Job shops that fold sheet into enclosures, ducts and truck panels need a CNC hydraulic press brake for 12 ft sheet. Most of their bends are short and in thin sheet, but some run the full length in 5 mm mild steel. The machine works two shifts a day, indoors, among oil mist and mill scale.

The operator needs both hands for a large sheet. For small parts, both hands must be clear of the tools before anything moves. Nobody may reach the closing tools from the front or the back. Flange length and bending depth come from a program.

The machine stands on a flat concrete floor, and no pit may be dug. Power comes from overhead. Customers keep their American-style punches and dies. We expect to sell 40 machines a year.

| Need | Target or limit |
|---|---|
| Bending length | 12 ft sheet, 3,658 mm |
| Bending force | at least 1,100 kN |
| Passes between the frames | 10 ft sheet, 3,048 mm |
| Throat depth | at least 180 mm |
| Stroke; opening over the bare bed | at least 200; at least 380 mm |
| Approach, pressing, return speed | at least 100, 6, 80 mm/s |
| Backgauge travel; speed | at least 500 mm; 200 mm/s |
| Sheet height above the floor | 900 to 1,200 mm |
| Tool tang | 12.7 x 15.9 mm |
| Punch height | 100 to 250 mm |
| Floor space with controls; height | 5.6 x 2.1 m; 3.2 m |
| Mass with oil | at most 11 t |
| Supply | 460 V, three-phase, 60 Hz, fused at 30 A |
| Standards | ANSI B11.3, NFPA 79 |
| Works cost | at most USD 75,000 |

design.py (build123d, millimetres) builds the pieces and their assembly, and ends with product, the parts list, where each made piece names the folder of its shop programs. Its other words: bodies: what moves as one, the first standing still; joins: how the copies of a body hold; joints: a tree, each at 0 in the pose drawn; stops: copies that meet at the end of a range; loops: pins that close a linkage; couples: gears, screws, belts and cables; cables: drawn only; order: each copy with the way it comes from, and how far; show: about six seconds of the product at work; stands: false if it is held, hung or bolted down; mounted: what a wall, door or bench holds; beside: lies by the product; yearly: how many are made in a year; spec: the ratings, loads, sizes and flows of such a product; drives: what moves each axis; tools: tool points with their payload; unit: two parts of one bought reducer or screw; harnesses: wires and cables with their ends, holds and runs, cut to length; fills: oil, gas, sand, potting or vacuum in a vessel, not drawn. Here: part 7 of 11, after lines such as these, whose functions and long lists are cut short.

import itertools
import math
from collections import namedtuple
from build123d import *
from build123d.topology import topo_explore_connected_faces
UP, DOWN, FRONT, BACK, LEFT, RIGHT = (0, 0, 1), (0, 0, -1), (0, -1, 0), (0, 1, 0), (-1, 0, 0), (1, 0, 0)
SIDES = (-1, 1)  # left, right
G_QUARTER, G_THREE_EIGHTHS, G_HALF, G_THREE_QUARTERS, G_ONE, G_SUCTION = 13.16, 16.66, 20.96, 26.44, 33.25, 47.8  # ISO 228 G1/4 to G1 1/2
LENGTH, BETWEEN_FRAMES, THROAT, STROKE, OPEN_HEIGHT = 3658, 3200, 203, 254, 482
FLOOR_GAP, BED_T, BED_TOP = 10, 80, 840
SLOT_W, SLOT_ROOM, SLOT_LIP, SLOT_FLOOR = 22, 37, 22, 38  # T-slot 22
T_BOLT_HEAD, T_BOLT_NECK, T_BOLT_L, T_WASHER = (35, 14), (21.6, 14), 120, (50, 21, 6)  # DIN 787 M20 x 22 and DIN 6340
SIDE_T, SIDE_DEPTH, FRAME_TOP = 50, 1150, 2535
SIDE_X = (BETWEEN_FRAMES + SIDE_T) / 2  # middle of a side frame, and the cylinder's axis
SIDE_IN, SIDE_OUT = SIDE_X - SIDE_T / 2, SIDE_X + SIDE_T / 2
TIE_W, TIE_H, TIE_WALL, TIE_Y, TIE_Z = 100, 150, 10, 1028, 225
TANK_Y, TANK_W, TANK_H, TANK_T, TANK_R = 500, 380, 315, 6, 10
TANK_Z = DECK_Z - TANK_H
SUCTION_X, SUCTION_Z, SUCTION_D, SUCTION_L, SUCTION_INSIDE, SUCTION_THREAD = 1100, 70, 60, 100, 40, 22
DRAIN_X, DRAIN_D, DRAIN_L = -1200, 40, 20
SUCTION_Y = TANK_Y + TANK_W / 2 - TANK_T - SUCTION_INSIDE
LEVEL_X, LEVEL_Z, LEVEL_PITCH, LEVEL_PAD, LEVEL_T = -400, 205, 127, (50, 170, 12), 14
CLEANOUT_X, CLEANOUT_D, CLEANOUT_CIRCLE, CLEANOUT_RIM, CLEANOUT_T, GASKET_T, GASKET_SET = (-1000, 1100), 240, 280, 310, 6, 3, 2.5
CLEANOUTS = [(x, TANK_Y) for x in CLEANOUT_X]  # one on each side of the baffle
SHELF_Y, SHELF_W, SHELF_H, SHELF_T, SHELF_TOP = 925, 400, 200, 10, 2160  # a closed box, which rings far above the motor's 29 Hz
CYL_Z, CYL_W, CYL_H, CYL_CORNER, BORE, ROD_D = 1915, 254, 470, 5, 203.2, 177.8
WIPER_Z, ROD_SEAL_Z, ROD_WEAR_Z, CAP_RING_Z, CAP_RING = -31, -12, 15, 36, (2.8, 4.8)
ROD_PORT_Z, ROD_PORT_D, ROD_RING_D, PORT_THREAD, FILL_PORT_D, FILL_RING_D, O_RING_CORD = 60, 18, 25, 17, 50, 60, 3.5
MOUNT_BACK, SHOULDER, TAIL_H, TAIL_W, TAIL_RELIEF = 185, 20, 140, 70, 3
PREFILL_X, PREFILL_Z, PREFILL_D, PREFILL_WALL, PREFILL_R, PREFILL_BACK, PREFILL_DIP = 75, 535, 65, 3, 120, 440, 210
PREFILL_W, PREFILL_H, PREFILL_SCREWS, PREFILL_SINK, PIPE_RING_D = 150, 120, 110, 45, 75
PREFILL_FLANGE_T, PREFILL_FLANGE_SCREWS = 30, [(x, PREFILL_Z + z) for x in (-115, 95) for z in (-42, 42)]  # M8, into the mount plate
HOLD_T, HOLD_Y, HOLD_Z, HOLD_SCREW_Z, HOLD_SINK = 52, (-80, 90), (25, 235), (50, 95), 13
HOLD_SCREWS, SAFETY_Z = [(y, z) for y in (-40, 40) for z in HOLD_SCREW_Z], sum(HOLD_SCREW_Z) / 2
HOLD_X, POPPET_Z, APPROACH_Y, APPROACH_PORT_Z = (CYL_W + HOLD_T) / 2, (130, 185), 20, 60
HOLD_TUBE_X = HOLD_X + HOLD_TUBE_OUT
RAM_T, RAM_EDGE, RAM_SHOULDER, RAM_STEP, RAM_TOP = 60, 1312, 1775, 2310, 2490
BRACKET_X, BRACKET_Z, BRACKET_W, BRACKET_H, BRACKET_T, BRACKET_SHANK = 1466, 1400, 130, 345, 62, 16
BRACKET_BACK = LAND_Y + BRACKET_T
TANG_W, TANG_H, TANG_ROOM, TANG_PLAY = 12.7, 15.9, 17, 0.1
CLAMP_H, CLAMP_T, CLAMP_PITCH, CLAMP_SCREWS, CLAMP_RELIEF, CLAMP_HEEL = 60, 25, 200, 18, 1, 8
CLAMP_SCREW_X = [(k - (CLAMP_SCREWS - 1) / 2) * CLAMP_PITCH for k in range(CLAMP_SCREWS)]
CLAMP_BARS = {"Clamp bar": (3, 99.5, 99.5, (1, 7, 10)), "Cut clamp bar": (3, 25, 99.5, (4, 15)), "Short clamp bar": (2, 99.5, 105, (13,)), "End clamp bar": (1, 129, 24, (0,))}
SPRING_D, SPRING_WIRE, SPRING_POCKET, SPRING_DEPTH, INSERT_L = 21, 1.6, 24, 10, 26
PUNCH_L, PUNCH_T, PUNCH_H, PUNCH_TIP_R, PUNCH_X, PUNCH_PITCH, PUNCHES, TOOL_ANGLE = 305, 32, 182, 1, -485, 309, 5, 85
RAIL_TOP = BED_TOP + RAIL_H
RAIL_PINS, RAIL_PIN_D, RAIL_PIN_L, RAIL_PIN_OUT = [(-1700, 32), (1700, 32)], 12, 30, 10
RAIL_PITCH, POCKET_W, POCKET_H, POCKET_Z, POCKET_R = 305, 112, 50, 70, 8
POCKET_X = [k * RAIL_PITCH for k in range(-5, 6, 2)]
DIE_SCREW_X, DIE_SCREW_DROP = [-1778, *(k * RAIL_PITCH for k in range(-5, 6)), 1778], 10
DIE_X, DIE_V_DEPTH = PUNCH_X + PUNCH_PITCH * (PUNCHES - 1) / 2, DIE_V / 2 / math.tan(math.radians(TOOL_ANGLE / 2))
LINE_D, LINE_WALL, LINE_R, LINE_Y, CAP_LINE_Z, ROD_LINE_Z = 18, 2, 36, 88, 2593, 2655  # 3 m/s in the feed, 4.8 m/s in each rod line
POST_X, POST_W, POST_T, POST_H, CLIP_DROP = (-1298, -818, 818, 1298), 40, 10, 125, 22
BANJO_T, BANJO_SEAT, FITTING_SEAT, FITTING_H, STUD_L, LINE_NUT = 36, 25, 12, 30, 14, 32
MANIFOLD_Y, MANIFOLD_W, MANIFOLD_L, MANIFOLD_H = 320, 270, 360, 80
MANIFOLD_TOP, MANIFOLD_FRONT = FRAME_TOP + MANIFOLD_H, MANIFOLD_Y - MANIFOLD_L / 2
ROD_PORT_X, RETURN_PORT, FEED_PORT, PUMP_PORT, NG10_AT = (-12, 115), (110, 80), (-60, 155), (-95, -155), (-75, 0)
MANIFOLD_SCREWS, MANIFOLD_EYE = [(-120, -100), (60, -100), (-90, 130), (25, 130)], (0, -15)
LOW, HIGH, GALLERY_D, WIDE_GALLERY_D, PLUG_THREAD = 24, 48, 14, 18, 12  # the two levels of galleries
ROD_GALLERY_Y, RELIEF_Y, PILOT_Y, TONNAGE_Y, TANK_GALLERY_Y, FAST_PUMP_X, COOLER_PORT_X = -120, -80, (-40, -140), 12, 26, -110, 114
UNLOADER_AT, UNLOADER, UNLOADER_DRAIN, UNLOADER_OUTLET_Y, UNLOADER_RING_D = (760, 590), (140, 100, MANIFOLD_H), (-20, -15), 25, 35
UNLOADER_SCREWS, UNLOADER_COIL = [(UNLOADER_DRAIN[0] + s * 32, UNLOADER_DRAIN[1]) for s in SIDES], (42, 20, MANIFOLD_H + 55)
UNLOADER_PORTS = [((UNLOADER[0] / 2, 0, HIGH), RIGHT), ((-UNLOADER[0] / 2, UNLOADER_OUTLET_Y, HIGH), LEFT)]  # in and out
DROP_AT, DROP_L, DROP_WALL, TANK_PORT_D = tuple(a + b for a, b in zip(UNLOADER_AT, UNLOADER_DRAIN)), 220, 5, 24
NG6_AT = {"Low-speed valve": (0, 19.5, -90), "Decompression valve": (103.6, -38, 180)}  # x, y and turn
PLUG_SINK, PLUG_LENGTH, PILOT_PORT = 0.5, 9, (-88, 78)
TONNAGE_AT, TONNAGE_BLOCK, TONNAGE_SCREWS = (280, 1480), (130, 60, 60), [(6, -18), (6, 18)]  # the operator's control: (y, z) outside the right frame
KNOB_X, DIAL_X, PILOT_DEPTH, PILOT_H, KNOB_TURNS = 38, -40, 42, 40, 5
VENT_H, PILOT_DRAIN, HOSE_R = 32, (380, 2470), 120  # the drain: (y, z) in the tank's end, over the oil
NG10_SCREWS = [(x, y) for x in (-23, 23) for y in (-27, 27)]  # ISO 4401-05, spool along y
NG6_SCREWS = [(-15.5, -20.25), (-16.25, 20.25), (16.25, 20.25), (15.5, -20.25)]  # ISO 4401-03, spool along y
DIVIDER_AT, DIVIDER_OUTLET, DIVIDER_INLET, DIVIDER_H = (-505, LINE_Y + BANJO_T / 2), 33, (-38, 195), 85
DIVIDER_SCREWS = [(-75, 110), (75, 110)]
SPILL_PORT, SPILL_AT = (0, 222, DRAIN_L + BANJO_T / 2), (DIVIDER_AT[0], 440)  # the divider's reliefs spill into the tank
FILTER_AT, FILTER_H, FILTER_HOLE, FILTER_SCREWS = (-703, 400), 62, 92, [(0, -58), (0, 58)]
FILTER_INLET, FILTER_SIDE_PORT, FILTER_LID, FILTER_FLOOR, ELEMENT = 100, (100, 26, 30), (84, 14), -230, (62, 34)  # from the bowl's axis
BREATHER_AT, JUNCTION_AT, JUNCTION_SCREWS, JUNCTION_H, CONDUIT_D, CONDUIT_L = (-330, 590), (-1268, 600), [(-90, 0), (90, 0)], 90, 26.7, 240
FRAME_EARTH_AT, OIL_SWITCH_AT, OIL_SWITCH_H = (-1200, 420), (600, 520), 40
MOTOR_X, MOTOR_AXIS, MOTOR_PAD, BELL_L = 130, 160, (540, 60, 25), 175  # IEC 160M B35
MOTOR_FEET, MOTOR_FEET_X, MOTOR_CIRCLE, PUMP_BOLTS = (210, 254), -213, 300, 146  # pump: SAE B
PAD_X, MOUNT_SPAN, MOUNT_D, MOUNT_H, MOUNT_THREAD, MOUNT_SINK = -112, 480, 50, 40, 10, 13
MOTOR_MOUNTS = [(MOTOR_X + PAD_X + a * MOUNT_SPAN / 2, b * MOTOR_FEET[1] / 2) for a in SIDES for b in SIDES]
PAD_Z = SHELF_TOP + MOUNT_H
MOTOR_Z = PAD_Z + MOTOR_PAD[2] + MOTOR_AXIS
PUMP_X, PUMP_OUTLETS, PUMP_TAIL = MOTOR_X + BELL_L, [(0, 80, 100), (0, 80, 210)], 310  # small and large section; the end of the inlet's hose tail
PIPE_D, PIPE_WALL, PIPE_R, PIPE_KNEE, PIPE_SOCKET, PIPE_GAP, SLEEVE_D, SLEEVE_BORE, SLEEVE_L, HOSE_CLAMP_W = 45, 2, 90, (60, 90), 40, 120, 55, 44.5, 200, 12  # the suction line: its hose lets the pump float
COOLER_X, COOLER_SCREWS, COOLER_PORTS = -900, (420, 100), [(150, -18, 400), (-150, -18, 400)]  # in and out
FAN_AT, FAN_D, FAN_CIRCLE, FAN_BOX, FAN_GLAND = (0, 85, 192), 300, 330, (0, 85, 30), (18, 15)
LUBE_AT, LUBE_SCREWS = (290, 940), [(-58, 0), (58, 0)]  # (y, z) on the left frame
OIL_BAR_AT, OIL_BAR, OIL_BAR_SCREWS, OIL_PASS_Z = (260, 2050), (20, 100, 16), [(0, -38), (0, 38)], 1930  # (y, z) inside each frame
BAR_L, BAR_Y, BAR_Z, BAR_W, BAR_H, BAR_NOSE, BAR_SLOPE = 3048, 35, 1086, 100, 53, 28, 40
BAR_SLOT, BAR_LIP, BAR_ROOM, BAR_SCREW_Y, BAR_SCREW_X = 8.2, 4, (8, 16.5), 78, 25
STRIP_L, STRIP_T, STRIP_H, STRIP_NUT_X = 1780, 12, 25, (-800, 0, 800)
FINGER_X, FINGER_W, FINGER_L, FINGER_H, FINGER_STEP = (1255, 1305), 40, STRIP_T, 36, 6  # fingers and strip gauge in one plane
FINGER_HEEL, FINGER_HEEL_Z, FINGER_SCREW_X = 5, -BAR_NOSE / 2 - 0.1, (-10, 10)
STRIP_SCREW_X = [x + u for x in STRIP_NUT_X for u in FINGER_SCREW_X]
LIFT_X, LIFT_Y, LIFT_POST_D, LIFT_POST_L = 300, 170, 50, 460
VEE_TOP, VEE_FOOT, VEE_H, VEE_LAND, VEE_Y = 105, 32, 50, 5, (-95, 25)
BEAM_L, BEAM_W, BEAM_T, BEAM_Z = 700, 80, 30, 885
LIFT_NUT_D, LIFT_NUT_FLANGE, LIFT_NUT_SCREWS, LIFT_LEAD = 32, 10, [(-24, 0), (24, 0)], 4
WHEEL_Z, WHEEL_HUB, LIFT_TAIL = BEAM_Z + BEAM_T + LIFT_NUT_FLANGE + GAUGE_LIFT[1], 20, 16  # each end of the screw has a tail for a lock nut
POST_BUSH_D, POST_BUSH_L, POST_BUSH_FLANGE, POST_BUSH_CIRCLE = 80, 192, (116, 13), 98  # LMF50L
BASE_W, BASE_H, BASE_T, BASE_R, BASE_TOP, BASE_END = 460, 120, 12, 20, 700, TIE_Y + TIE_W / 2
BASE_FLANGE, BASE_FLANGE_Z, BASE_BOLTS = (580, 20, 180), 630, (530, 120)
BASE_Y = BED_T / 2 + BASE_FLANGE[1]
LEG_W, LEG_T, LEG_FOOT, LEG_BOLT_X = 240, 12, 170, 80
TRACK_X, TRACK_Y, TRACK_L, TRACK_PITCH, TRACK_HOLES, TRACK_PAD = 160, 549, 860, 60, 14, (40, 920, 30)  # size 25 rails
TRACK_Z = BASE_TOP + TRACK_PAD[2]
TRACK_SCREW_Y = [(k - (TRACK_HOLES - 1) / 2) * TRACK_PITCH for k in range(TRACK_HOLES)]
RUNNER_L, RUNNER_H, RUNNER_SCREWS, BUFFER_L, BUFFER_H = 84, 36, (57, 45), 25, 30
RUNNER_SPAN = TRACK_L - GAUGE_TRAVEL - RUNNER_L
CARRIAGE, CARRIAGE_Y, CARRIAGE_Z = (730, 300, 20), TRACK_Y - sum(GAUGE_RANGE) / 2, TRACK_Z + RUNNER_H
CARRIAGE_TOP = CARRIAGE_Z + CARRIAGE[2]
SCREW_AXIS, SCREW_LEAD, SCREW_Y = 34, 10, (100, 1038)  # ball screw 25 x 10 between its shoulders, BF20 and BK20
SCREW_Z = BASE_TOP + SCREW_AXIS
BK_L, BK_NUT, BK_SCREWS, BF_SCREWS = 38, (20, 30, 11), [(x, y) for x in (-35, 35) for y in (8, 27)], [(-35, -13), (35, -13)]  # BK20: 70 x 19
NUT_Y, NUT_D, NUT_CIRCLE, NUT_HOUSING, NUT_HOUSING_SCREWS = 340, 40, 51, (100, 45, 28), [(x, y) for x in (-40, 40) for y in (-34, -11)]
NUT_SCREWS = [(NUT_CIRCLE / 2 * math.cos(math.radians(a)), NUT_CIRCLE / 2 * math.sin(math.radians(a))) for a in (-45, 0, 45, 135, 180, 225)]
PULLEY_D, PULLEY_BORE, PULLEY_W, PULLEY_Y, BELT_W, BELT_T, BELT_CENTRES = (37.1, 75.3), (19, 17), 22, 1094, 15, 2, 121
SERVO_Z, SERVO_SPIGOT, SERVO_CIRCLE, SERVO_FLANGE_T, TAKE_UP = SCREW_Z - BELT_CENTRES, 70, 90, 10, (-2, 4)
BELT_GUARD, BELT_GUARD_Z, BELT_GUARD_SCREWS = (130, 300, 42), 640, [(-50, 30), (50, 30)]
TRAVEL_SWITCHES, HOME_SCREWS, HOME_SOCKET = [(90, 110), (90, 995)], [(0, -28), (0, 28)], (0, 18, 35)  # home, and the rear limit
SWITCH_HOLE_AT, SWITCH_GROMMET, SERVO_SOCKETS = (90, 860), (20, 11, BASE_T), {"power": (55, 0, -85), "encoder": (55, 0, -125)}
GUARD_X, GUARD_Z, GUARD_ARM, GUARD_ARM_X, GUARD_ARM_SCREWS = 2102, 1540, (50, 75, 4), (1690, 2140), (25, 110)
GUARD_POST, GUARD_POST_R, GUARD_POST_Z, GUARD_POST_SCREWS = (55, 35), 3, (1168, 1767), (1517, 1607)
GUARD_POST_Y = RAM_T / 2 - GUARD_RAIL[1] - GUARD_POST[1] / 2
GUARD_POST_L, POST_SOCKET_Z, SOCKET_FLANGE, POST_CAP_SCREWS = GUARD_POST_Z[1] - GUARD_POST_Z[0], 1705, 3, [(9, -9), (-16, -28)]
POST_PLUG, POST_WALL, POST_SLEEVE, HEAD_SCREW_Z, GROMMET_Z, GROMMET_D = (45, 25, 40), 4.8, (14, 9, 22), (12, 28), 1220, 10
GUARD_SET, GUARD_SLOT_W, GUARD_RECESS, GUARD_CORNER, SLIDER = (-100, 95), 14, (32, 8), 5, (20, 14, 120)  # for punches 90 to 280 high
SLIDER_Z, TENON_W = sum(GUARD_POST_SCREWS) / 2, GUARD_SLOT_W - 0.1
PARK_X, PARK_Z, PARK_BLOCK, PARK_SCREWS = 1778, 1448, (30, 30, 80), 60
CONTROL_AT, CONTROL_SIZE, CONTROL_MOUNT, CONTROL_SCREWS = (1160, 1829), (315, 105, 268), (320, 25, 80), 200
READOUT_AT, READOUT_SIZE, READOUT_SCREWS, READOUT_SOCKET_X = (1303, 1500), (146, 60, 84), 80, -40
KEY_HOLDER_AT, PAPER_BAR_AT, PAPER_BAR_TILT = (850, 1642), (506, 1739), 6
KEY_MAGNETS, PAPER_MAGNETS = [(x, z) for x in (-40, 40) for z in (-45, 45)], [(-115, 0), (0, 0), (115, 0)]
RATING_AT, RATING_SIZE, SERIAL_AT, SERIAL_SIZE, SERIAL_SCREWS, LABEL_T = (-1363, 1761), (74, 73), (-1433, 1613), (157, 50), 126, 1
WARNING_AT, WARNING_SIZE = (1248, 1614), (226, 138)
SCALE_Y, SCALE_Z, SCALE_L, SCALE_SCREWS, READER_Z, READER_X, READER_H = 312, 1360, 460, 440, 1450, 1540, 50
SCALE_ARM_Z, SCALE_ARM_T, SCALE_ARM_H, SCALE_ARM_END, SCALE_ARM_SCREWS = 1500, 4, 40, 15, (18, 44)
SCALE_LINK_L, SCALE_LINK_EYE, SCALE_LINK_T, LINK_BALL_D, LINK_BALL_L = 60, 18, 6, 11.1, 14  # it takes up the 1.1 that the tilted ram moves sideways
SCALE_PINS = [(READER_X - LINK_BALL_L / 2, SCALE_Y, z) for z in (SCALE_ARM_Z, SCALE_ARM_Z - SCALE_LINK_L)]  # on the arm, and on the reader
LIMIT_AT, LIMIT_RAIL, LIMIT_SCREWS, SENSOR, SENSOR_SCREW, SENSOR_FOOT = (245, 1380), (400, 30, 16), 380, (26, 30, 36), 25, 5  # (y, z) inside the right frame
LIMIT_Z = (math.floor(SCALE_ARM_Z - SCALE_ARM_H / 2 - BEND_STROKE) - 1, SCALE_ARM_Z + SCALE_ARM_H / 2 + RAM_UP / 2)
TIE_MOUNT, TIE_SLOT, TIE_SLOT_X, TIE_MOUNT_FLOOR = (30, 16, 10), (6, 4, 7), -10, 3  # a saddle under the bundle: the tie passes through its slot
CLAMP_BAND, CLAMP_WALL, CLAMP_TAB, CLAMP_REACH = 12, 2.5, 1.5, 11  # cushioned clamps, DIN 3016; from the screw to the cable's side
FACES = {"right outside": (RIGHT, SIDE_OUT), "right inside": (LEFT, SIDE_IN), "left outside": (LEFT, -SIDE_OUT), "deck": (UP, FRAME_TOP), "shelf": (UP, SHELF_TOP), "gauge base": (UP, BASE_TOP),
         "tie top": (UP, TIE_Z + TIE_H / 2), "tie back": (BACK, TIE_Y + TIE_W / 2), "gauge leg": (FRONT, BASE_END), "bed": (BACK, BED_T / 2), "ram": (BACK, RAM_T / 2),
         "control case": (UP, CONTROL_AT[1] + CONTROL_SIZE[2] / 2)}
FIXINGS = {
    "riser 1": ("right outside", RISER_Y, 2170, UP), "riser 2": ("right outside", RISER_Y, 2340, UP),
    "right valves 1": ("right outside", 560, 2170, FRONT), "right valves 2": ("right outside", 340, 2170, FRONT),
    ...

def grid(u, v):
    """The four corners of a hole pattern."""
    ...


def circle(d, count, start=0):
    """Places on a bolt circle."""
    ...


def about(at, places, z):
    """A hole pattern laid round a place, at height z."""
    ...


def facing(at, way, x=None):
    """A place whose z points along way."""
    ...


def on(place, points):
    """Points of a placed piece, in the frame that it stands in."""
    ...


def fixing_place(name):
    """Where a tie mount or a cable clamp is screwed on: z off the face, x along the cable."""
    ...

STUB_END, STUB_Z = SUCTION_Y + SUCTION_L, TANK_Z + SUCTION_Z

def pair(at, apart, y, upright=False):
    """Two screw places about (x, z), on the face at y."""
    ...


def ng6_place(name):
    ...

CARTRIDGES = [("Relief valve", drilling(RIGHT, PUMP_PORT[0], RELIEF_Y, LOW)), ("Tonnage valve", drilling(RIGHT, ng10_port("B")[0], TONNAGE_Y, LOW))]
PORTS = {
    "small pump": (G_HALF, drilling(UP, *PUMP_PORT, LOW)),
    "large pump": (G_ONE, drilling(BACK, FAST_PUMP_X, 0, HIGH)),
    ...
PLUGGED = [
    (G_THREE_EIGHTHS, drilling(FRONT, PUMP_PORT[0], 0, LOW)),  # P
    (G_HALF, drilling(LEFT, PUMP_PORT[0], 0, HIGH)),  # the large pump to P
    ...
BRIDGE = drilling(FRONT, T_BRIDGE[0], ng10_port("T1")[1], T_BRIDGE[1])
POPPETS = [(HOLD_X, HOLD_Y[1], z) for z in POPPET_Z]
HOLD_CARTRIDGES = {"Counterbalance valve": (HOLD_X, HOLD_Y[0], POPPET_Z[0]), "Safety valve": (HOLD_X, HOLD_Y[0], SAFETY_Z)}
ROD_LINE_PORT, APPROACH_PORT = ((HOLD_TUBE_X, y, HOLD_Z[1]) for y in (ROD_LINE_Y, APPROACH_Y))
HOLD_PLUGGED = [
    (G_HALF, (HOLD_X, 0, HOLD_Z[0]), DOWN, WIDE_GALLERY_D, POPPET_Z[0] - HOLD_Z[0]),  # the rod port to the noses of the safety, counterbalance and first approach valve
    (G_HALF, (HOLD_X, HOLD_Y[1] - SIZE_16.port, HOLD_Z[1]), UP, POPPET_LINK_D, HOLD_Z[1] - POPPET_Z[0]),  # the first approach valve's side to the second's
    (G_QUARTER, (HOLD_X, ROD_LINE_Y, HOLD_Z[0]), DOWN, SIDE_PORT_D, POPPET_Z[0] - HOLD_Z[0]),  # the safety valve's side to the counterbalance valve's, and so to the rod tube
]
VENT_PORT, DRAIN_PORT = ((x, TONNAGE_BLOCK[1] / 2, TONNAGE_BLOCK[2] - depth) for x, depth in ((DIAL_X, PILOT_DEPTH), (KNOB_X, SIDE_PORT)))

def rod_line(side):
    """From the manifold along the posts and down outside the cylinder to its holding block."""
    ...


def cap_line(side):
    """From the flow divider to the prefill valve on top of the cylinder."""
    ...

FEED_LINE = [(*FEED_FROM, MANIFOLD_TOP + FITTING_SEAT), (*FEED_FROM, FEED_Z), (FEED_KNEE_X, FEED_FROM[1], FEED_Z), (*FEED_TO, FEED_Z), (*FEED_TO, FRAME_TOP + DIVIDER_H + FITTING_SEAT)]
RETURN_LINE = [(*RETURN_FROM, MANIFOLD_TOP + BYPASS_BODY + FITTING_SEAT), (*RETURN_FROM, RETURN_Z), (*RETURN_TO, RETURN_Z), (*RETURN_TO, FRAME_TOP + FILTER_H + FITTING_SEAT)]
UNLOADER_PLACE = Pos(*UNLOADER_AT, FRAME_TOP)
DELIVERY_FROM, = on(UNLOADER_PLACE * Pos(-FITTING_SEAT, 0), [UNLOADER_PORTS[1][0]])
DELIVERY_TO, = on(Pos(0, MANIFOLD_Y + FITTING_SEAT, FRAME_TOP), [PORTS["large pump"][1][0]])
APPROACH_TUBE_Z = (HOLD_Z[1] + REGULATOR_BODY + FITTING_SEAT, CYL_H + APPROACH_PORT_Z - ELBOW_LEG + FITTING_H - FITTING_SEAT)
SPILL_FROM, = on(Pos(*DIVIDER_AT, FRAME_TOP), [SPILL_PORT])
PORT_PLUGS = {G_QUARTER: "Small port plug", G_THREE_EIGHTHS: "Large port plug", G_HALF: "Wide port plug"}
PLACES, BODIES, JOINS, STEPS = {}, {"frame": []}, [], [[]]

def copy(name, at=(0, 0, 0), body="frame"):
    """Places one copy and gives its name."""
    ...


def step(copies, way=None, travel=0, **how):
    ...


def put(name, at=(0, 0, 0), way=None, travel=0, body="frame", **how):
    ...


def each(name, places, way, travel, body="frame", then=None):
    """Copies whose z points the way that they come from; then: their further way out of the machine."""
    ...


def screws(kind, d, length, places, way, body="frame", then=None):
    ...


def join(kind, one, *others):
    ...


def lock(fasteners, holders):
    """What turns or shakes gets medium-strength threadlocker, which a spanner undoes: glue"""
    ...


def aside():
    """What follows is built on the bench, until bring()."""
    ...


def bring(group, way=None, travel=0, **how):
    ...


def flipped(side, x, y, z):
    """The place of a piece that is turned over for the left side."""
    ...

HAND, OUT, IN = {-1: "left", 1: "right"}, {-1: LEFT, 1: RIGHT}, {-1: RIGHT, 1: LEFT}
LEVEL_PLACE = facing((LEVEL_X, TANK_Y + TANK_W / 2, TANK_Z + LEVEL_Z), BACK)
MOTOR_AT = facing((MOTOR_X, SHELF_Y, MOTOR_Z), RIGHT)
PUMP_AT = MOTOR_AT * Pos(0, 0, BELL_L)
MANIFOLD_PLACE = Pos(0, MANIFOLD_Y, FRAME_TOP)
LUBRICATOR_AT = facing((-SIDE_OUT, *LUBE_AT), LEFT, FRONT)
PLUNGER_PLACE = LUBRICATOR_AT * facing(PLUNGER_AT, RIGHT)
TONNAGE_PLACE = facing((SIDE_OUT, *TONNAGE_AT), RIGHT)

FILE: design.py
KNOB_PLACE = TONNAGE_PLACE * Pos(KNOB_X, 0, TONNAGE_BLOCK[2])
COOLER_PLACE = Pos(COOLER_X, SHELF_Y, SHELF_TOP)
FAN_PLACE = COOLER_PLACE * facing(FAN_AT, BACK)
VALVE_VENT, = on(MANIFOLD_PLACE, [(MANIFOLD_W / 2 + VENT_H, TONNAGE_Y, LOW)])
FILTER_PORT, = on(Pos(*FILTER_AT, FRAME_TOP), [FILTER_SIDE_PORT])


def fit_power_unit():
    put("Strainer", facing((SUCTION_X, SUCTION_Y, STUB_Z), FRONT), path=[[0, -58, 0], [0, 0, 400]])
    each("Drain plug", [(DRAIN_X, TANK_Y, TANK_Z - DRAIN_L)], DOWN, 20, then=[[0, 200, 0], [0, 0, -300], [0, 600, 0]])
    put("Level gauge", LEVEL_PLACE * Pos(0, 0, LEVEL_PAD[2]), BACK, 50)
    each("Level bolt", on(LEVEL_PLACE, [(0, s * LEVEL_PITCH / 2, LEVEL_PAD[2] + LEVEL_T) for s in SIDES]), BACK, 30)
    each("Cleanout gasket", about((0, 0), CLEANOUTS, FRAME_TOP), UP, 30)
    each("Cleanout cover", about((0, 0), CLEANOUTS, FRAME_TOP + GASKET_SET), UP, 30)
    for at in CLEANOUTS:
        screws("Hex bolt", 8, 20, about(at, circle(CLEANOUT_CIRCLE, 6), FRAME_TOP + GASKET_SET + CLEANOUT_T), UP)
    put("Breather", (*BREATHER_AT, FRAME_TOP), UP, 30)
    put("Return filter", (*FILTER_AT, FRAME_TOP), UP, 260)
    screws("Cap screw", 8, 20, about(FILTER_AT, FILTER_SCREWS, FRAME_TOP + 10), UP)
    put("Filter element", (*FILTER_AT, FRAME_TOP), UP, 320)
    put("Filter lid", (*FILTER_AT, FRAME_TOP + FILTER_H), UP, 30)
    each("Tube fitting", [FILTER_PORT], BACK, 30)
    put("Oil switch", (*OIL_SWITCH_AT, FRAME_TOP), UP, 230)
    fit_earth("shelf", False)
    each("Motor mount", about((0, SHELF_Y), MOTOR_MOUNTS, SHELF_TOP), UP, 400)
    each("Motor pad", [(MOTOR_X + PAD_X, SHELF_Y + s * MOTOR_FEET[1] / 2, PAD_Z) for s in SIDES], UP, 400)
    screws("Cap screw", 10, 20, about((0, SHELF_Y), MOTOR_MOUNTS, PAD_Z + MOTOR_PAD[2] - MOUNT_SINK), UP)
    aside()
    _, shaft = step([copy("Motor", MOTOR_AT), copy("Motor shaft", MOTOR_AT, "pump rotor")])
    coupling = join("press", put("Coupling", MOTOR_AT, RIGHT, 60, "pump rotor"), shaft)
    put("Bell housing", MOTOR_AT, RIGHT, 180)
    fit_earth("bell", False)
    for y, z in circle(MOTOR_CIRCLE, 4, 45):
        screws("Hex bolt", 16, 35, on(MOTOR_AT, [(y, z, -15)]), LEFT, then=[[0, y, z]])
    pump, shaft = step([copy("Pump", PUMP_AT), copy("Pump shaft", PUMP_AT, "pump rotor")], RIGHT, 60)
    join("press", shaft, coupling)  # each hub is pressed onto its shaft beforehand, and here the jaws slide into the spider
    screws("Hex bolt", 12, 35, on(PUMP_AT, about((0, 0), circle(PUMP_BOLTS, 2), 15)), RIGHT)
    for name, at in zip(("Tube fitting", "Return fitting"), on(PUMP_AT, PUMP_OUTLETS)):
        each(name, [at], UP, 30)
    gap = PUMP_AT * Pos(0, 0, PUMP_TAIL + PIPE_GAP / 2)
    sleeve = join("press", put("Suction sleeve", gap * Pos(0, 0, -SLEEVE_L / 2), RIGHT, 60), pump, "Suction valve-1")
    for s in SIDES:
        join("clamp", put("Hose clamp", gap * Pos(0, 0, s * (SLEEVE_L / 2 - HOSE_CLAMP_W)), RIGHT, SLEEVE_L + 10), sleeve)
    bring("motor and pump", path=[[(PIPE_GAP - SLEEVE_L) / 2 - 5, 0, 0], [0, 0, 500]])
    for x, y in grid(*MOTOR_FEET):
        foot, away = [(MOTOR_X + MOTOR_FEET_X + x, SHELF_Y + y, MOTOR_Z - MOTOR_AXIS + 20)], [[0, y / 2, 0], [0, 0, 400]]
        each("Washer M12", foot, UP, 5, then=away)
        screws("Cap screw", 12, 45, behind(foot, DOWN, 2.5), UP, then=away)
    put("Oil cooler", COOLER_PLACE, UP, 400)
    screws("Cap screw", 8, 16, about((COOLER_X, SHELF_Y), grid(*COOLER_SCREWS), SHELF_TOP + 4), UP)
    each("Tube fitting", on(COOLER_PLACE, COOLER_PORTS), UP, 30)
    step([copy("Fan motor", FAN_PLACE), copy("Fan impeller", FAN_PLACE, "fan")], BACK, 150)
    screws("Cap screw", 6, 16, on(FAN_PLACE, about((0, 0), circle(FAN_CIRCLE, 4, 45), 4)), BACK)
    step([copy("Lubricator", LUBRICATOR_AT), copy("Lubricator handle", PLUNGER_PLACE, "lubricator")], LEFT, 200)
    screws("Cap screw", 6, 16, on(LUBRICATOR_AT, about((0, 0), LUBE_SCREWS, 4)), LEFT)
    for s in SIDES:
        at = facing((s * SIDE_IN, *OIL_BAR_AT), IN[s])
        put("Oil bar", at, IN[s], 30)
        screws("Cap screw", 6, 25, on(at, about((0, 0), OIL_BAR_SCREWS, OIL_BAR[2])), IN[s])

def fit_valves_and_tubes():
    port_z, valve_top, rod_fittings = FRAME_TOP + LOW, CYL_Z + CYL_H + PREFILL_H, []
    aside()
    put("Manifold", MANIFOLD_PLACE)
    hose_ends = [("Tube fitting", "small pump"), ("Tube fitting", "cooler"), ("Pilot fitting", "left pilot"), ("Pilot fitting", "right pilot")]
    ported = [(name, PORTS[port][1]) for name, port in hose_ends + [("Pressure gauge", "gauge")]]
    for name, (at, face, _) in [(PORT_PLUGS[size], hole) for size, hole in [*PLUGGED, (G_QUARTER, BRIDGE)]] + ported + CARTRIDGES:
        each(name, on(MANIFOLD_PLACE, [at]), face, 40)
    each("Pilot fitting", [VALVE_VENT], RIGHT, 15)
    bring("manifold", UP, 150)
    screws("Cap screw", 10, 80, about((0, MANIFOLD_Y), MANIFOLD_SCREWS, MANIFOLD_TOP - 11), UP)
    ng10, = about((0, MANIFOLD_Y), [NG10_AT], MANIFOLD_TOP)
    put("Directional valve", ng10, UP, 60)
    screws("Cap screw", 6, 40, about(ng10, NG10_SCREWS, MANIFOLD_TOP + 30), UP)
    for name in NG6_AT:
        at = MANIFOLD_PLACE * ng6_place(name)
        put(name, at, UP, 100)
        screws("Cap screw", 5, 50, on(at, about((0, 0), NG6_SCREWS, 42)), UP)
    put("Flow divider", (*DIVIDER_AT, FRAME_TOP), UP, 150)
    screws("Cap screw", 8, 20, about(DIVIDER_AT, DIVIDER_SCREWS, FRAME_TOP + 10), UP)
    fit_spill_line()
    fit_unloading_valve()
    for name, first, last, line in (("Feed tube", "Tube fitting", "Tube fitting", FEED_LINE), ("Return tube", "Bypass check", "Return fitting", RETURN_LINE)):
        fittings = each(first, [(*line[0][:2], MANIFOLD_TOP)], UP, 30) + each(last, behind(line[-1:], UP, FITTING_SEAT), UP, 30)
        join("crimp", put(name, line[0], UP, 250), *fittings)  # every tube's "crimp" is a cutting ring under a union nut
    for s in SIDES:
        put("Port O-ring", (s * SIDE_X, 0, CYL_Z + CYL_H - CAP_RING[0] + O_RING_CORD / 2), UP, 20)
        aside()
        put(f"Prefill valve {HAND[s]}", (s * SIDE_X, 0, CYL_Z + CYL_H))
        each("Pipe O-ring", [(s * (SIDE_X - PREFILL_X), CYL_W / 2 - SHOULDER - CAP_RING[0] + O_RING_CORD / 2, CYL_Z + PREFILL_Z)], BACK, 10)
        each("Pilot fitting", [(s * (SIDE_X + PILOT_PORT[0]), PILOT_PORT[1], valve_top)], UP, 15)
        elbow = put("Approach elbow", facing((s * (SIDE_X + PREFILL_W / 2), APPROACH_Y, CYL_Z + CYL_H + APPROACH_PORT_Z), OUT[s], DOWN), OUT[s], 20)
        bring(f"{HAND[s]} prefill valve", path=[[0, -2, 2], [0, 0, 200]])
        screws("Cap screw", 8, 45, [(s * (SIDE_X + x), CYL_W / 2 - SHOULDER - PREFILL_FLANGE_T, CYL_Z + z) for x, z in PREFILL_FLANGE_SCREWS], FRONT)
        screws("Cap screw", 16, 100, about((s * SIDE_X, 0), grid(PREFILL_SCREWS, PREFILL_SCREWS), valve_top - PREFILL_SINK), UP)
        rod_fittings.append(fit_holding_block(s, elbow))
        fitting, = each("Tube fitting", [(s * SIDE_X, 0, valve_top)], UP, 30)
        # each banjo: its port, the way that the port faces, and the way that the tube leaves
        cap_ports = [((DIVIDER_AT[0] + s * DIVIDER_OUTLET, DIVIDER_AT[1], CAP_LINE_Z), FRONT, OUT[s])]
        join("crimp", fit_banjo_tube(f"Cap tube {HAND[s]}", cap_line(s)[0], cap_ports), fitting)
    for s, x, fitting in zip(SIDES, ROD_PORT_X, rod_fittings):
        join("crimp", fit_banjo_tube(f"Rod tube {HAND[s]}", rod_line(s)[0], [((x, MANIFOLD_FRONT, port_z), FRONT, UP)]), fitting)
    clips = [(x, LINE_Y - LINE_D / 2, z) for x in POST_X for z in (CAP_LINE_Z, ROD_LINE_Z)]
    step([copy("Tube clip", at) for at in clips], BACK, 30)
    screws("Button screw", 6, 10, [(x, y + 2, z - CLIP_DROP) for x, y, z in clips], BACK, then=[[0, 30, 0], [0, 0, 300]])


def fit_spill_line():
    fitting, = each("Tube fitting", [SPILL_FROM], BACK, 30)
    port = ((*SPILL_AT, FRAME_TOP + DRAIN_L), UP, FRONT)
    join("crimp", fit_banjo_tube("Spill tube", facing(SPILL_FROM, BACK) * Pos(0, 0, FITTING_SEAT), [port], [[0, 20, 0], [0, 0, 800]]), fitting)


def fit_unloading_valve():
    port, = each("Return fitting", behind([DELIVERY_TO], BACK, FITTING_SEAT), BACK, 30)
    aside()
    put("Unloading valve", UNLOADER_PLACE)
    put("Outlet O-ring", (*DROP_AT, FRAME_TOP + CAP_RING[0] - O_RING_CORD / 2), DOWN, 10)
    _, outlet = (each("Return fitting", on(UNLOADER_PLACE, [at]), face, 30)[0] for at, face in UNLOADER_PORTS)
    join("crimp", put("Delivery tube", DELIVERY_FROM, LEFT, 30), outlet, port)
    bring("unloading valve", path=[[0, 20, 0], [0, 0, 300]])
    screws("Cap screw", 10, 80, about(UNLOADER_AT, UNLOADER_SCREWS, MANIFOLD_TOP - 11), UP)


def on_cylinder(side, places):
    return [(side * (SIDE_X + x), y, CYL_Z + z) for x, y, z in places]


def fit_holding_block(s, elbow):
    """Gives the fitting that takes the rod tube."""
    aside()
    put(f"Holding block {HAND[s]}", (s * SIDE_X, 0, CYL_Z))
    for size, at, face, *_ in HOLD_PLUGGED:
        each(PORT_PLUGS[size], on_cylinder(s, [at]), face, 15)
    each("Approach valve", on_cylinder(s, POPPETS), BACK, 50)
    for name, at in HOLD_CARTRIDGES.items():
        each(name, on_cylinder(s, [at]), FRONT, 40)
    regulator, fitting = (each(name, on_cylinder(s, [at]), UP, 40)[0] for name, at in (("Flow regulator", APPROACH_PORT), ("Tube fitting", ROD_LINE_PORT)))
    join("crimp", *each("Approach tube", on_cylinder(s, [(HOLD_TUBE_X, APPROACH_Y, APPROACH_TUBE_Z[0])]), UP, 30), regulator, elbow)
    each("Rod port O-ring", on_cylinder(s, [(CYL_W / 2 + CAP_RING[0] - O_RING_CORD / 2, 0, ROD_PORT_Z)]), IN[s], 10)
    bring(f"{HAND[s]} holding block", path=[[0, 0, -20], [s * 100, 0, 0]])
    screws("Cap screw", 10, 55, on_cylinder(s, [(CYL_W / 2 + HOLD_T - HOLD_SINK, y, z) for y, z in HOLD_SCREWS]), OUT[s])
    return fitting


def fit_banjo_tube(name, start, ports, path=([0, 0, 800],)):
    aside()
    tube = put(name, start)
    for at, way, leaves in ports:
        join("crimp", put("Banjo", facing(at, way, leaves), tuple(-Vector(leaves)), 30), tube)
    bring(name.lower(), path=list(path))
    for at, way, leaves in ports:
        put("Banjo bolt", facing(at, way, leaves) * Pos(0, 0, BANJO_T), way, 50)
    return tube


def fit_tonnage_control():
    length, _, t = TONNAGE_BLOCK
    aside()
    put("Tonnage block", TONNAGE_PLACE)
    each(PORT_PLUGS[G_QUARTER], on(TONNAGE_PLACE, [(-length / 2, 0, t - PILOT_DEPTH)]), FRONT, 15)
    each("Pilot fitting", on(TONNAGE_PLACE, [VENT_PORT, DRAIN_PORT]), UP, 15)
    bring("tonnage block", RIGHT, 150)
    screws("Cap screw", 8, 60, on(TONNAGE_PLACE, about((0, 0), TONNAGE_SCREWS, t - 13)), RIGHT)
    step([copy("Tonnage pilot", KNOB_PLACE), copy("Tonnage knob", KNOB_PLACE, "tonnage knob")], RIGHT, 40)
    put("Tonnage gauge", TONNAGE_PLACE * Pos(DIAL_X, 0, t), RIGHT, 15)
    each("Pilot fitting", [(SIDE_OUT, *PILOT_DRAIN)], RIGHT, 15)


def switch_place(at):
    """The two travel switches turn their sockets toward each other."""
    return Pos(*at, BASE_TOP) * Rot(0, 0, 180 * (at[1] > TRACK_Y))


FIXED, READY = {}, {}  # the copy at each of FIXINGS, and the last one before each stage of the wiring


def ready(stage):
    READY[stage] = STEPS[-1][-1]["put"][0]


def fit_fixings(faces, clamps=False):
    """The tie mounts on these faces, or their clamps, which close over the laid cable."""
    for face in faces:
        way, body = FACES[face][0], "ram" if face in ("ram", "control case") else "frame"
        names = [name for name, row in FIXINGS.items() if row[0] == face and (len(row) > 4) == clamps]
        if names:
            FIXED.update({name: copy(f"Cable clamp {FIXINGS[name][4]}" if clamps else "Tie mount", fixing_place(name), body) for name in names})
            then = [list(Vector(way) * 100), [0, 1300, 0]] if face == "right inside" else [list(Vector(way) * 8)]
            step([FIXED[name] for name in names], path=[list(Vector(way) * 7), *then])
            screws("Button screw", 6, 10, [at for name in names for at in on(fixing_place(name), [(0, 0, CLAMP_TAB if clamps else TIE_MOUNT_FLOOR)])], way, body, then)


def fit_backgauge():
    fit_fixings(("tie top", "tie back"))
    aside()
    base = put("Gauge base", (0, 0, BASE_TOP))
    join("weld", put("Gauge flange", (0, BED_T / 2, BASE_FLANGE_Z), FRONT, 30), base)
    join("weld", put("Gauge leg", (0, BASE_END, SERVO_Z), BACK, 30), base)
    for s in SIDES:
        join("weld", put("Rail pad", (s * TRACK_X, TRACK_Y, TRACK_Z), UP, 50), base)
    each("Linear rail", [(s * TRACK_X, TRACK_Y, TRACK_Z) for s in SIDES], UP, 50)
    screws("Cap screw", 6, 25, [(s * TRACK_X, TRACK_Y + y, TRACK_Z + 13) for s in SIDES for y in TRACK_SCREW_Y], UP)
    runners = about((0, CARRIAGE_Y), grid(2 * TRACK_X, RUNNER_SPAN), TRACK_Z)
    for at in runners:
        put("Runner block", at, BACK, 1050, "carriage")
    buffers = grid(2 * TRACK_X, TRACK_L + BUFFER_L)
    each("Buffer", about((0, TRACK_Y), buffers, TRACK_Z), UP, 50)
    screws("Cap screw", 8, 30, about((0, TRACK_Y), buffers, TRACK_Z + BUFFER_H - 10), UP)
    for at in TRAVEL_SWITCHES:
        put("Home switch", switch_place(at), UP, 80)
        screws("Cap screw", 6, 16, about(at, HOME_SCREWS, BASE_TOP + 4), UP)
    each("Gauge grommet", [(*SWITCH_HOLE_AT, BASE_TOP)], UP, 30)
    fit_fixings(("gauge base", "gauge leg"))
    ready("gauge")  # the switches' cordsets are plugged and tied before the carriage covers them
    # ball screw, servo and belt
    aside()
    step([copy("Ball screw", facing((0, SCREW_Y[1], SCREW_Z), BACK), "ball screw"), copy("Ball nut", facing((0, NUT_Y, SCREW_Z), BACK), "carriage")])
    put("Nut housing", (0, NUT_Y, SCREW_Z), FRONT, 300, "carriage")
    screws("Cap screw", 6, 20, [(x, NUT_Y + 10, SCREW_Z + z) for x, z in NUT_SCREWS], BACK, "carriage")
    put("Floating bearing", (0, SCREW_Y[0], BASE_TOP), FRONT, 40)
    step([copy("Fixed bearing", (0, SCREW_Y[1], BASE_TOP)), copy("Fixed bearing inner", facing((0, SCREW_Y[1], SCREW_Z), BACK), "ball screw")], BACK, 100)
    each("Bearing nut", [(0, SCREW_Y[1] + BK_L, SCREW_Z)], BACK, 60, "ball screw")
    bring("ball screw", UP, 200)
    screws("Cap screw", 8, 60, about((0, SCREW_Y[0]), BF_SCREWS, BASE_TOP + 50) + about((0, SCREW_Y[1]), BK_SCREWS, BASE_TOP + 50), UP)
    servo = facing((0, BASE_END, SERVO_Z), BACK)
    step([copy("Servo", servo), copy("Servo shaft", servo, "servo rotor")], FRONT, 60)
    heads, washers, nuts = (on(servo, about((0, 0), circle(SERVO_CIRCLE, 4, 45), z)) for z in (-SERVO_FLANGE_T, LEG_T, LEG_T + 1.6))
    bolts = screws("Cap screw", 6, 30, heads, FRONT, then=[[0, -140, 0], [0, 0, -300]])
    each("Washer M6", washers, BACK, 40)
    lock(each("Nut M6", nuts, BACK, 40), bolts)
    join("press", put("Screw key", facing((0, SCREW_Y[1], SCREW_Z), BACK), body="ball screw", path=[[0, 0, -8], [0, 60, 0]]), "Ball screw-1")
    for name, z, bore, body in zip(("Motor pulley", "Screw pulley"), (SERVO_Z, SCREW_Z), PULLEY_BORE, ("servo rotor", "ball screw")):
        pulley = put(name, facing((0, PULLEY_Y, z), BACK), BACK, 60, body)
        lock(screws("Set screw", 5, 6, [(bore / 2 + 6, PULLEY_Y + PULLEY_W / 2, z)], RIGHT, body, then=[[30, 0, 0]]), [pulley])
    put("Belt", facing((0, PULLEY_Y + PULLEY_W / 2, SCREW_Z), BACK, DOWN), in_place="wound")  # endless, and laid on with the servo slid up
    guard_y = BASE_END + LEG_T + BELT_GUARD[2]
    each("Guard spacer", [(x, BASE_END + LEG_T, BELT_GUARD_Z + z) for x, z in BELT_GUARD_SCREWS], BACK, 50)
    aside()
    at = facing((0, guard_y, BELT_GUARD_Z), FRONT)
    join("weld", put("Belt guard", at), put("Belt guard plate", at, FRONT, 10))
    bring("belt guard", path=[[0, 0, 80], [0, 60, 0]])
    screws("Cap screw", 5, 50, [(x, guard_y, BELT_GUARD_Z + z) for x, z in BELT_GUARD_SCREWS], BACK)
    # carriage with the height screw
    posts = [(s * LIFT_X, LIFT_Y) for s in SIDES]
    aside()
    carriage = put("Carriage", (0, CARRIAGE_Y, CARRIAGE_Z), body="carriage")
    join("press", put("Lift bush", (0, LIFT_Y, CARRIAGE_TOP), UP, 30, "carriage"), carriage)
    each("Post bush", about((0, 0), posts, CARRIAGE_TOP), UP, POST_BUSH_L, "carriage")
    screws("Cap screw", 8, 30, [at for post in posts for at in about(post, circle(POST_BUSH_CIRCLE, 4, 45), CARRIAGE_TOP + POST_BUSH_FLANGE[1])], UP, "carriage")
    put("Lift screw", (0, LIFT_Y, CARRIAGE_TOP), UP, 50, "lift screw")
    each("Lock nut M12", [(0, LIFT_Y, CARRIAGE_Z - 0.1)], DOWN, 20, "lift screw")
    bring("carriage", UP, 200)
    holes = [at for runner in runners for at in about(runner, grid(*RUNNER_SCREWS), CARRIAGE_TOP)]
    screws("Cap screw", 8, 30, holes + about((0, NUT_Y), NUT_HOUSING_SCREWS, CARRIAGE_TOP), UP, "carriage")
    body, slot_z = "gauge bar", BAR_Z + BAR_NOSE / 2
    aside()
    beam = put("Lift beam", (0, LIFT_Y, BEAM_Z), body=body)
    each("Lift post", about((0, 0), posts, BAR_Z - VEE_H), UP, 370, body)
    lock(screws("Set screw", 8, 10, [(x, y + LIFT_POST_D / 2 + 10, BEAM_Z + BEAM_T / 2) for x, y in posts], BACK, body), [beam, beam])
    put("Lift nut", (0, LIFT_Y, BEAM_Z + BEAM_T), UP, 50, body)
    screws("Cap screw", 6, 20, about((0, LIFT_Y), LIFT_NUT_SCREWS, BEAM_Z + BEAM_T + LIFT_NUT_FLANGE), UP, body)
    bring("lift", UP, 280)
    put("Handwheel", (0, LIFT_Y, WHEEL_Z), UP, 40, "lift screw")
    each("Lock nut M12", [(0, LIFT_Y, WHEEL_Z + WHEEL_HUB)], UP, 20, "lift screw")
    each("Bar bracket", about((0, 0), posts, BAR_Z), UP, 30, body)
    screws("Cap screw", 12, 45, about((0, 0), posts, BAR_Z - 28), UP, body)
    # the bar, its strip and its two fingers
    aside()
    put("Gauge bar", (0, BAR_Y, BAR_Z), body=body)
    fingers = list(zip(FINGER_X, ("inner finger", "outer finger")))
    for x, rider in [(x, "gauge strip") for x in STRIP_NUT_X] + fingers:
        put("Double slot nut", facing((x, BAR_Y + BAR_LIP, slot_z), FRONT), RIGHT, BAR_L / 2 - x + 30, rider)
    put("Gauge strip", (0, BAR_Y, slot_z), FRONT, 30, "gauge strip")
    screws("Cap screw", 6, 16, [(x, BAR_Y - 5, slot_z) for x in STRIP_SCREW_X], FRONT, "gauge strip")
    for x, rider in fingers:
        put("Gauge finger", (x, BAR_Y, slot_z), FRONT, 30, rider)
        screws("Cap screw", 6, 16, [(x + u, BAR_Y - 5, slot_z) for u in FINGER_SCREW_X], FRONT, rider)
    bring("gauge bar", UP, 50)
    screws("Cap screw", 8, 60, [(a * LIFT_X + b * BAR_SCREW_X, BAR_Y + BAR_SCREW_Y, BAR_Z + BAR_H - 9) for a in SIDES for b in SIDES], UP, body)
    bring("backgauge", BACK, 1200)
    screws("Hex bolt", 16, 45, [(x, BASE_Y, BASE_FLANGE_Z + z) for x, z in grid(*BASE_BOLTS)], BACK)
    screws("Hex bolt", 10, 25, [(s * LEG_BOLT_X, BASE_END + LEG_T, TIE_Z) for s in SIDES], BACK)


def fit_tooling():
    floor = BED_TOP + POCKET_Z
    for x in POCKET_X:
        put("T-bolt", (x, 0, BED_TOP - SLOT_LIP), RIGHT, LENGTH / 2 - x + 50)
    aside()
    rail = put("Die rail", (0, 0, BED_TOP), body="die rail")
    join("press", rail, *step([copy("Rail dowel", at, "die rail") for at in about((0, 0), RAIL_PINS, BED_TOP - RAIL_PIN_OUT)], DOWN, 30))
    bring("die rail", path=[[0, 0, 100], [0, -300, 0]])
    for name, z, lift in (("T-bolt washer", floor, 29), ("Nut M20", floor + T_WASHER[2], 22.5)):
        step([copy(name, (x, 0, z)) for x in POCKET_X], path=[[0, 0, lift], [0, -120, 0]])
    put("Die", (DIE_X, 0, RAIL_TOP), body="die rail", path=[[0, 0, 20], [0, -200, 0]])
    screws("Set screw", 10, 20, [(x, -TANG_W / 2 - 20, RAIL_TOP - DIE_SCREW_DROP) for x in DIE_SCREW_X], FRONT, "die rail")
    seat, z = -TANG_W / 2, RAM_EDGE + CLAMP_H / 2
    each("Clamp insert", [(x, seat + SPRING_DEPTH, z) for x in CLAMP_SCREW_X], BACK, 30, "ram")
    each("Clamp spring", [(x, seat + SPRING_DEPTH, z) for x in CLAMP_SCREW_X], FRONT, 60, "ram")
    punches = step([copy("Punch", (PUNCH_X + k * PUNCH_PITCH, 0, RAM_EDGE), "ram") for k in range(PUNCHES)], FRONT, 150)
    step([copy(name, (CLAMP_SCREW_X[k], seat, z), "ram") for name, bar in CLAMP_BARS.items() for k in bar[3]], FRONT, 60)
    for punch, bar in zip(punches, ("Cut clamp bar-1", "Clamp bar-2", "Clamp bar-2", "Clamp bar-3", "Clamp bar-3")):
        join("clamp", punch, bar)
    each("Washer M16", [(x, seat - CLAMP_T, z) for x in CLAMP_SCREW_X], FRONT, 20, "ram")
    screws("Cap screw", 16, 60, [(x, seat - CLAMP_T - 3, z) for x in CLAMP_SCREW_X], FRONT, "ram")


def fit_guard(s, head):
    """One side of the laser guard: arm and rail on the ram, and the post, which is set to the punch's height."""
    back, body, (w, t) = RAM_T / 2, f"{HAND[s]} post", GUARD_POST
    aside()
    arm = put("Guard arm", flipped(s, GUARD_ARM_X[0], back + GUARD_ARM[0] / 2, GUARD_Z), body="ram")
    join("weld", put("Guard rail", (s * GUARD_X, back, GUARD_Z), FRONT, 30, "ram"), arm)
    put("Post slider", (s * GUARD_X, back, SLIDER_Z), body=body, path=[[0, 0, GUARD_SET[1] - 10], [0, 100, 0]])
    bring(f"{HAND[s]} guard arm", OUT[s], 200)
    screws("Cap screw", 12, 25, [(s * (GUARD_ARM_X[0] + x), back + GUARD_ARM[2], GUARD_Z) for x in GUARD_ARM_SCREWS], BACK, "ram", then=[[0, GUARD_ARM[0], 0]])
    post = Pos(s * GUARD_X, GUARD_POST_Y, GUARD_POST_Z[0])
    mount = post * Rot(0, 0, 0 if s > 0 else 180)
    aside()
    put(f"Guard post {HAND[s]}", post, body=body)
    each("Post socket", [(s * (GUARD_X - w / 2), GUARD_POST_Y, POST_SOCKET_Z)], IN[s], 20, body)
    each("Grommet", [(s * (GUARD_X + w / 2), GUARD_POST_Y, GROMMET_Z)], OUT[s], 20, body)
    put("Post cap", mount * Pos(0, 0, GUARD_POST_L), UP, 50, body)
    screws("Button screw", 5, 16, on(post, [(s * x, -t / 2, GUARD_POST_L + z) for x, z in POST_CAP_SCREWS]), FRONT, body)
    put("Post foot", mount, DOWN, 50, body)
    step([copy("Laser mount", mount, body), copy(head, post, body)], DOWN, 60)
    screws("Cap screw", 6, 30, on(mount, [(-w / 2 - 10, 0, z) for z in HEAD_SCREW_Z]), IN[s], body)
    bring(body, FRONT, 100)
    seats = [(s * GUARD_X, GUARD_POST_Y + t / 2 - POST_WALL, z) for z in GUARD_POST_SCREWS]
    each("Post sleeve", seats, FRONT, 40, body)
    screws("Cap screw", 8, 40, behind(seats, BACK, POST_SLEEVE[2]), FRONT, body)

def limit_place(end):
    """The lower (-1) or upper (1) ram sensor on its rail; their feet point away from each other."""
    return facing((SIDE_IN - LIMIT_RAIL[2], LIMIT_AT[0], LIMIT_Z[end > 0]), LEFT, (0, 0, end))


def fit_ram_limits():
    """Two sensors see the scale arm: one at the top of the stroke, and one that is set to stop the ram before the tools meet."""
    rail, riders = facing((SIDE_IN, *LIMIT_AT), LEFT, UP), list(zip(SIDES, ("lower limit", "frame")))
    aside()
    put("Limit rail", rail)
    for end, body in riders:
        put("Slot nut", limit_place(end) * Pos(SENSOR_SCREW, 0, -BAR_LIP), UP, LIMIT_RAIL[0], body)
    bring("limit rail", LEFT, 60)
    screws("Cap screw", 6, 12, on(rail, [(s * LIMIT_SCREWS / 2, 0, LIMIT_RAIL[2] - BAR_LIP - BAR_ROOM[0]) for s in SIDES]), LEFT, then=[[-30, 0, 0]])
    for end, body in riders:
        put("Ram sensor", limit_place(end), LEFT, 30, body)
        screws("Cap screw", 6, 16, on(limit_place(end), [(SENSOR_SCREW, 0, SENSOR_FOOT)]), LEFT, body, then=[[-30, 0, 0]])


def fit_ram_equipment():
    front, back = -RAM_T / 2, RAM_T / 2
    fit_ram_limits()
    step([copy("Linear scale", (SIDE_IN, SCALE_Y, SCALE_Z)), copy("Scale reader", (SIDE_IN, SCALE_Y, READER_Z), "scale reader")], LEFT, 60)
    screws("Cap screw", 6, 20, [(SIDE_IN - 10, SCALE_Y, SCALE_Z + s * SCALE_SCREWS / 2) for s in SIDES], LEFT, then=[[-30, 0, 0], [0, 1000, 0]])
    put("Scale arm", (BRACKET_X, BRACKET_BACK, SCALE_ARM_Z), LEFT, 100, "ram")
    screws("Cap screw", 6, 16, [(BRACKET_X + x, BRACKET_BACK + SCALE_ARM_T, SCALE_ARM_Z) for x in SCALE_ARM_SCREWS], BACK, "ram")
    pins = list(zip(SCALE_PINS, ("ram", "scale reader")))
    step([copy("Scale link", facing(SCALE_PINS[0], LEFT, DOWN), "scale link"), *[copy("Scale link ball", facing(at, LEFT), body) for at, body in pins]], LEFT, 30)
    _, lower = (screws("Cap screw", 5, 25, behind([at], RIGHT, LINK_BALL_L / 2), LEFT, body) for at, body in pins)
    lock(lower, ["Scale reader-1"])
    each("Lock nut M5", [(READER_X + SCALE_ARM_T, SCALE_Y, SCALE_ARM_Z)], RIGHT, 10, "ram", then=[[0, 100, 0]])
    for s, head in zip(SIDES, ("Laser transmitter", "Laser receiver")):
        fit_guard(s, head)
        put("Ram end block", (s * PARK_X, front, PARK_Z), FRONT, 30, "ram")
        screws("Cap screw", 6, 25, pair((s * PARK_X, PARK_Z), PARK_SCREWS, front - PARK_BLOCK[1] + 15, True), FRONT, "ram")
    for name, (x, z) in (("Rating plate", RATING_AT), ("Warning plate", WARNING_AT)):
        join("glue", put(name, (x, front, z), FRONT, 20, "ram"), "Ram-1")
    (x, z), y = CONTROL_AT, front - CONTROL_MOUNT[1]
    put("Control mount", (x, front, z), FRONT, 30, "ram")
    face = y - CONTROL_SIZE[1]
    step([copy("Control case", (x, y, z), "ram"), copy("Control keypad", (x, face, z), "ram"), copy("Control display", (x, face - 3, z), "ram")], FRONT, 100)
    screws("Cap screw", 8, 100, pair(CONTROL_AT, CONTROL_SCREWS, back), BACK, "ram")
    x, z = READOUT_AT
    join("glue", *step([copy("Guard panel", (x, front, z), "ram"), copy("Guard display", (x, front - READOUT_SIZE[1], z), "ram")], FRONT, 100))  # it comes with its display fitted
    screws("Cap screw", 6, 70, pair(READOUT_AT, READOUT_SCREWS, back), BACK, "ram")
    put("Serial plate", (SERIAL_AT[0], front, SERIAL_AT[1]), FRONT, 20, "ram")
    screws("Button screw", 5, 8, pair(SERIAL_AT, SERIAL_SCREWS, front - LABEL_T), FRONT, "ram")
    for name, (x, z), tilt, seats in (("Key holder", KEY_HOLDER_AT, 0, KEY_MAGNETS), ("Paper bar", PAPER_BAR_AT, PAPER_BAR_TILT, PAPER_MAGNETS)):
        at = Pos(x, front, z) * Rot(0, -tilt, 0)
        aside()
        holder = put(name, at, body="ram")
        for magnet in step([copy("Magnet", at * facing((u, 0, v), FRONT), "ram") for u, v in seats], BACK, 10):
            join("magnet", join("glue", magnet, holder), "Ram-1")
        bring(name.lower(), FRONT, 30)
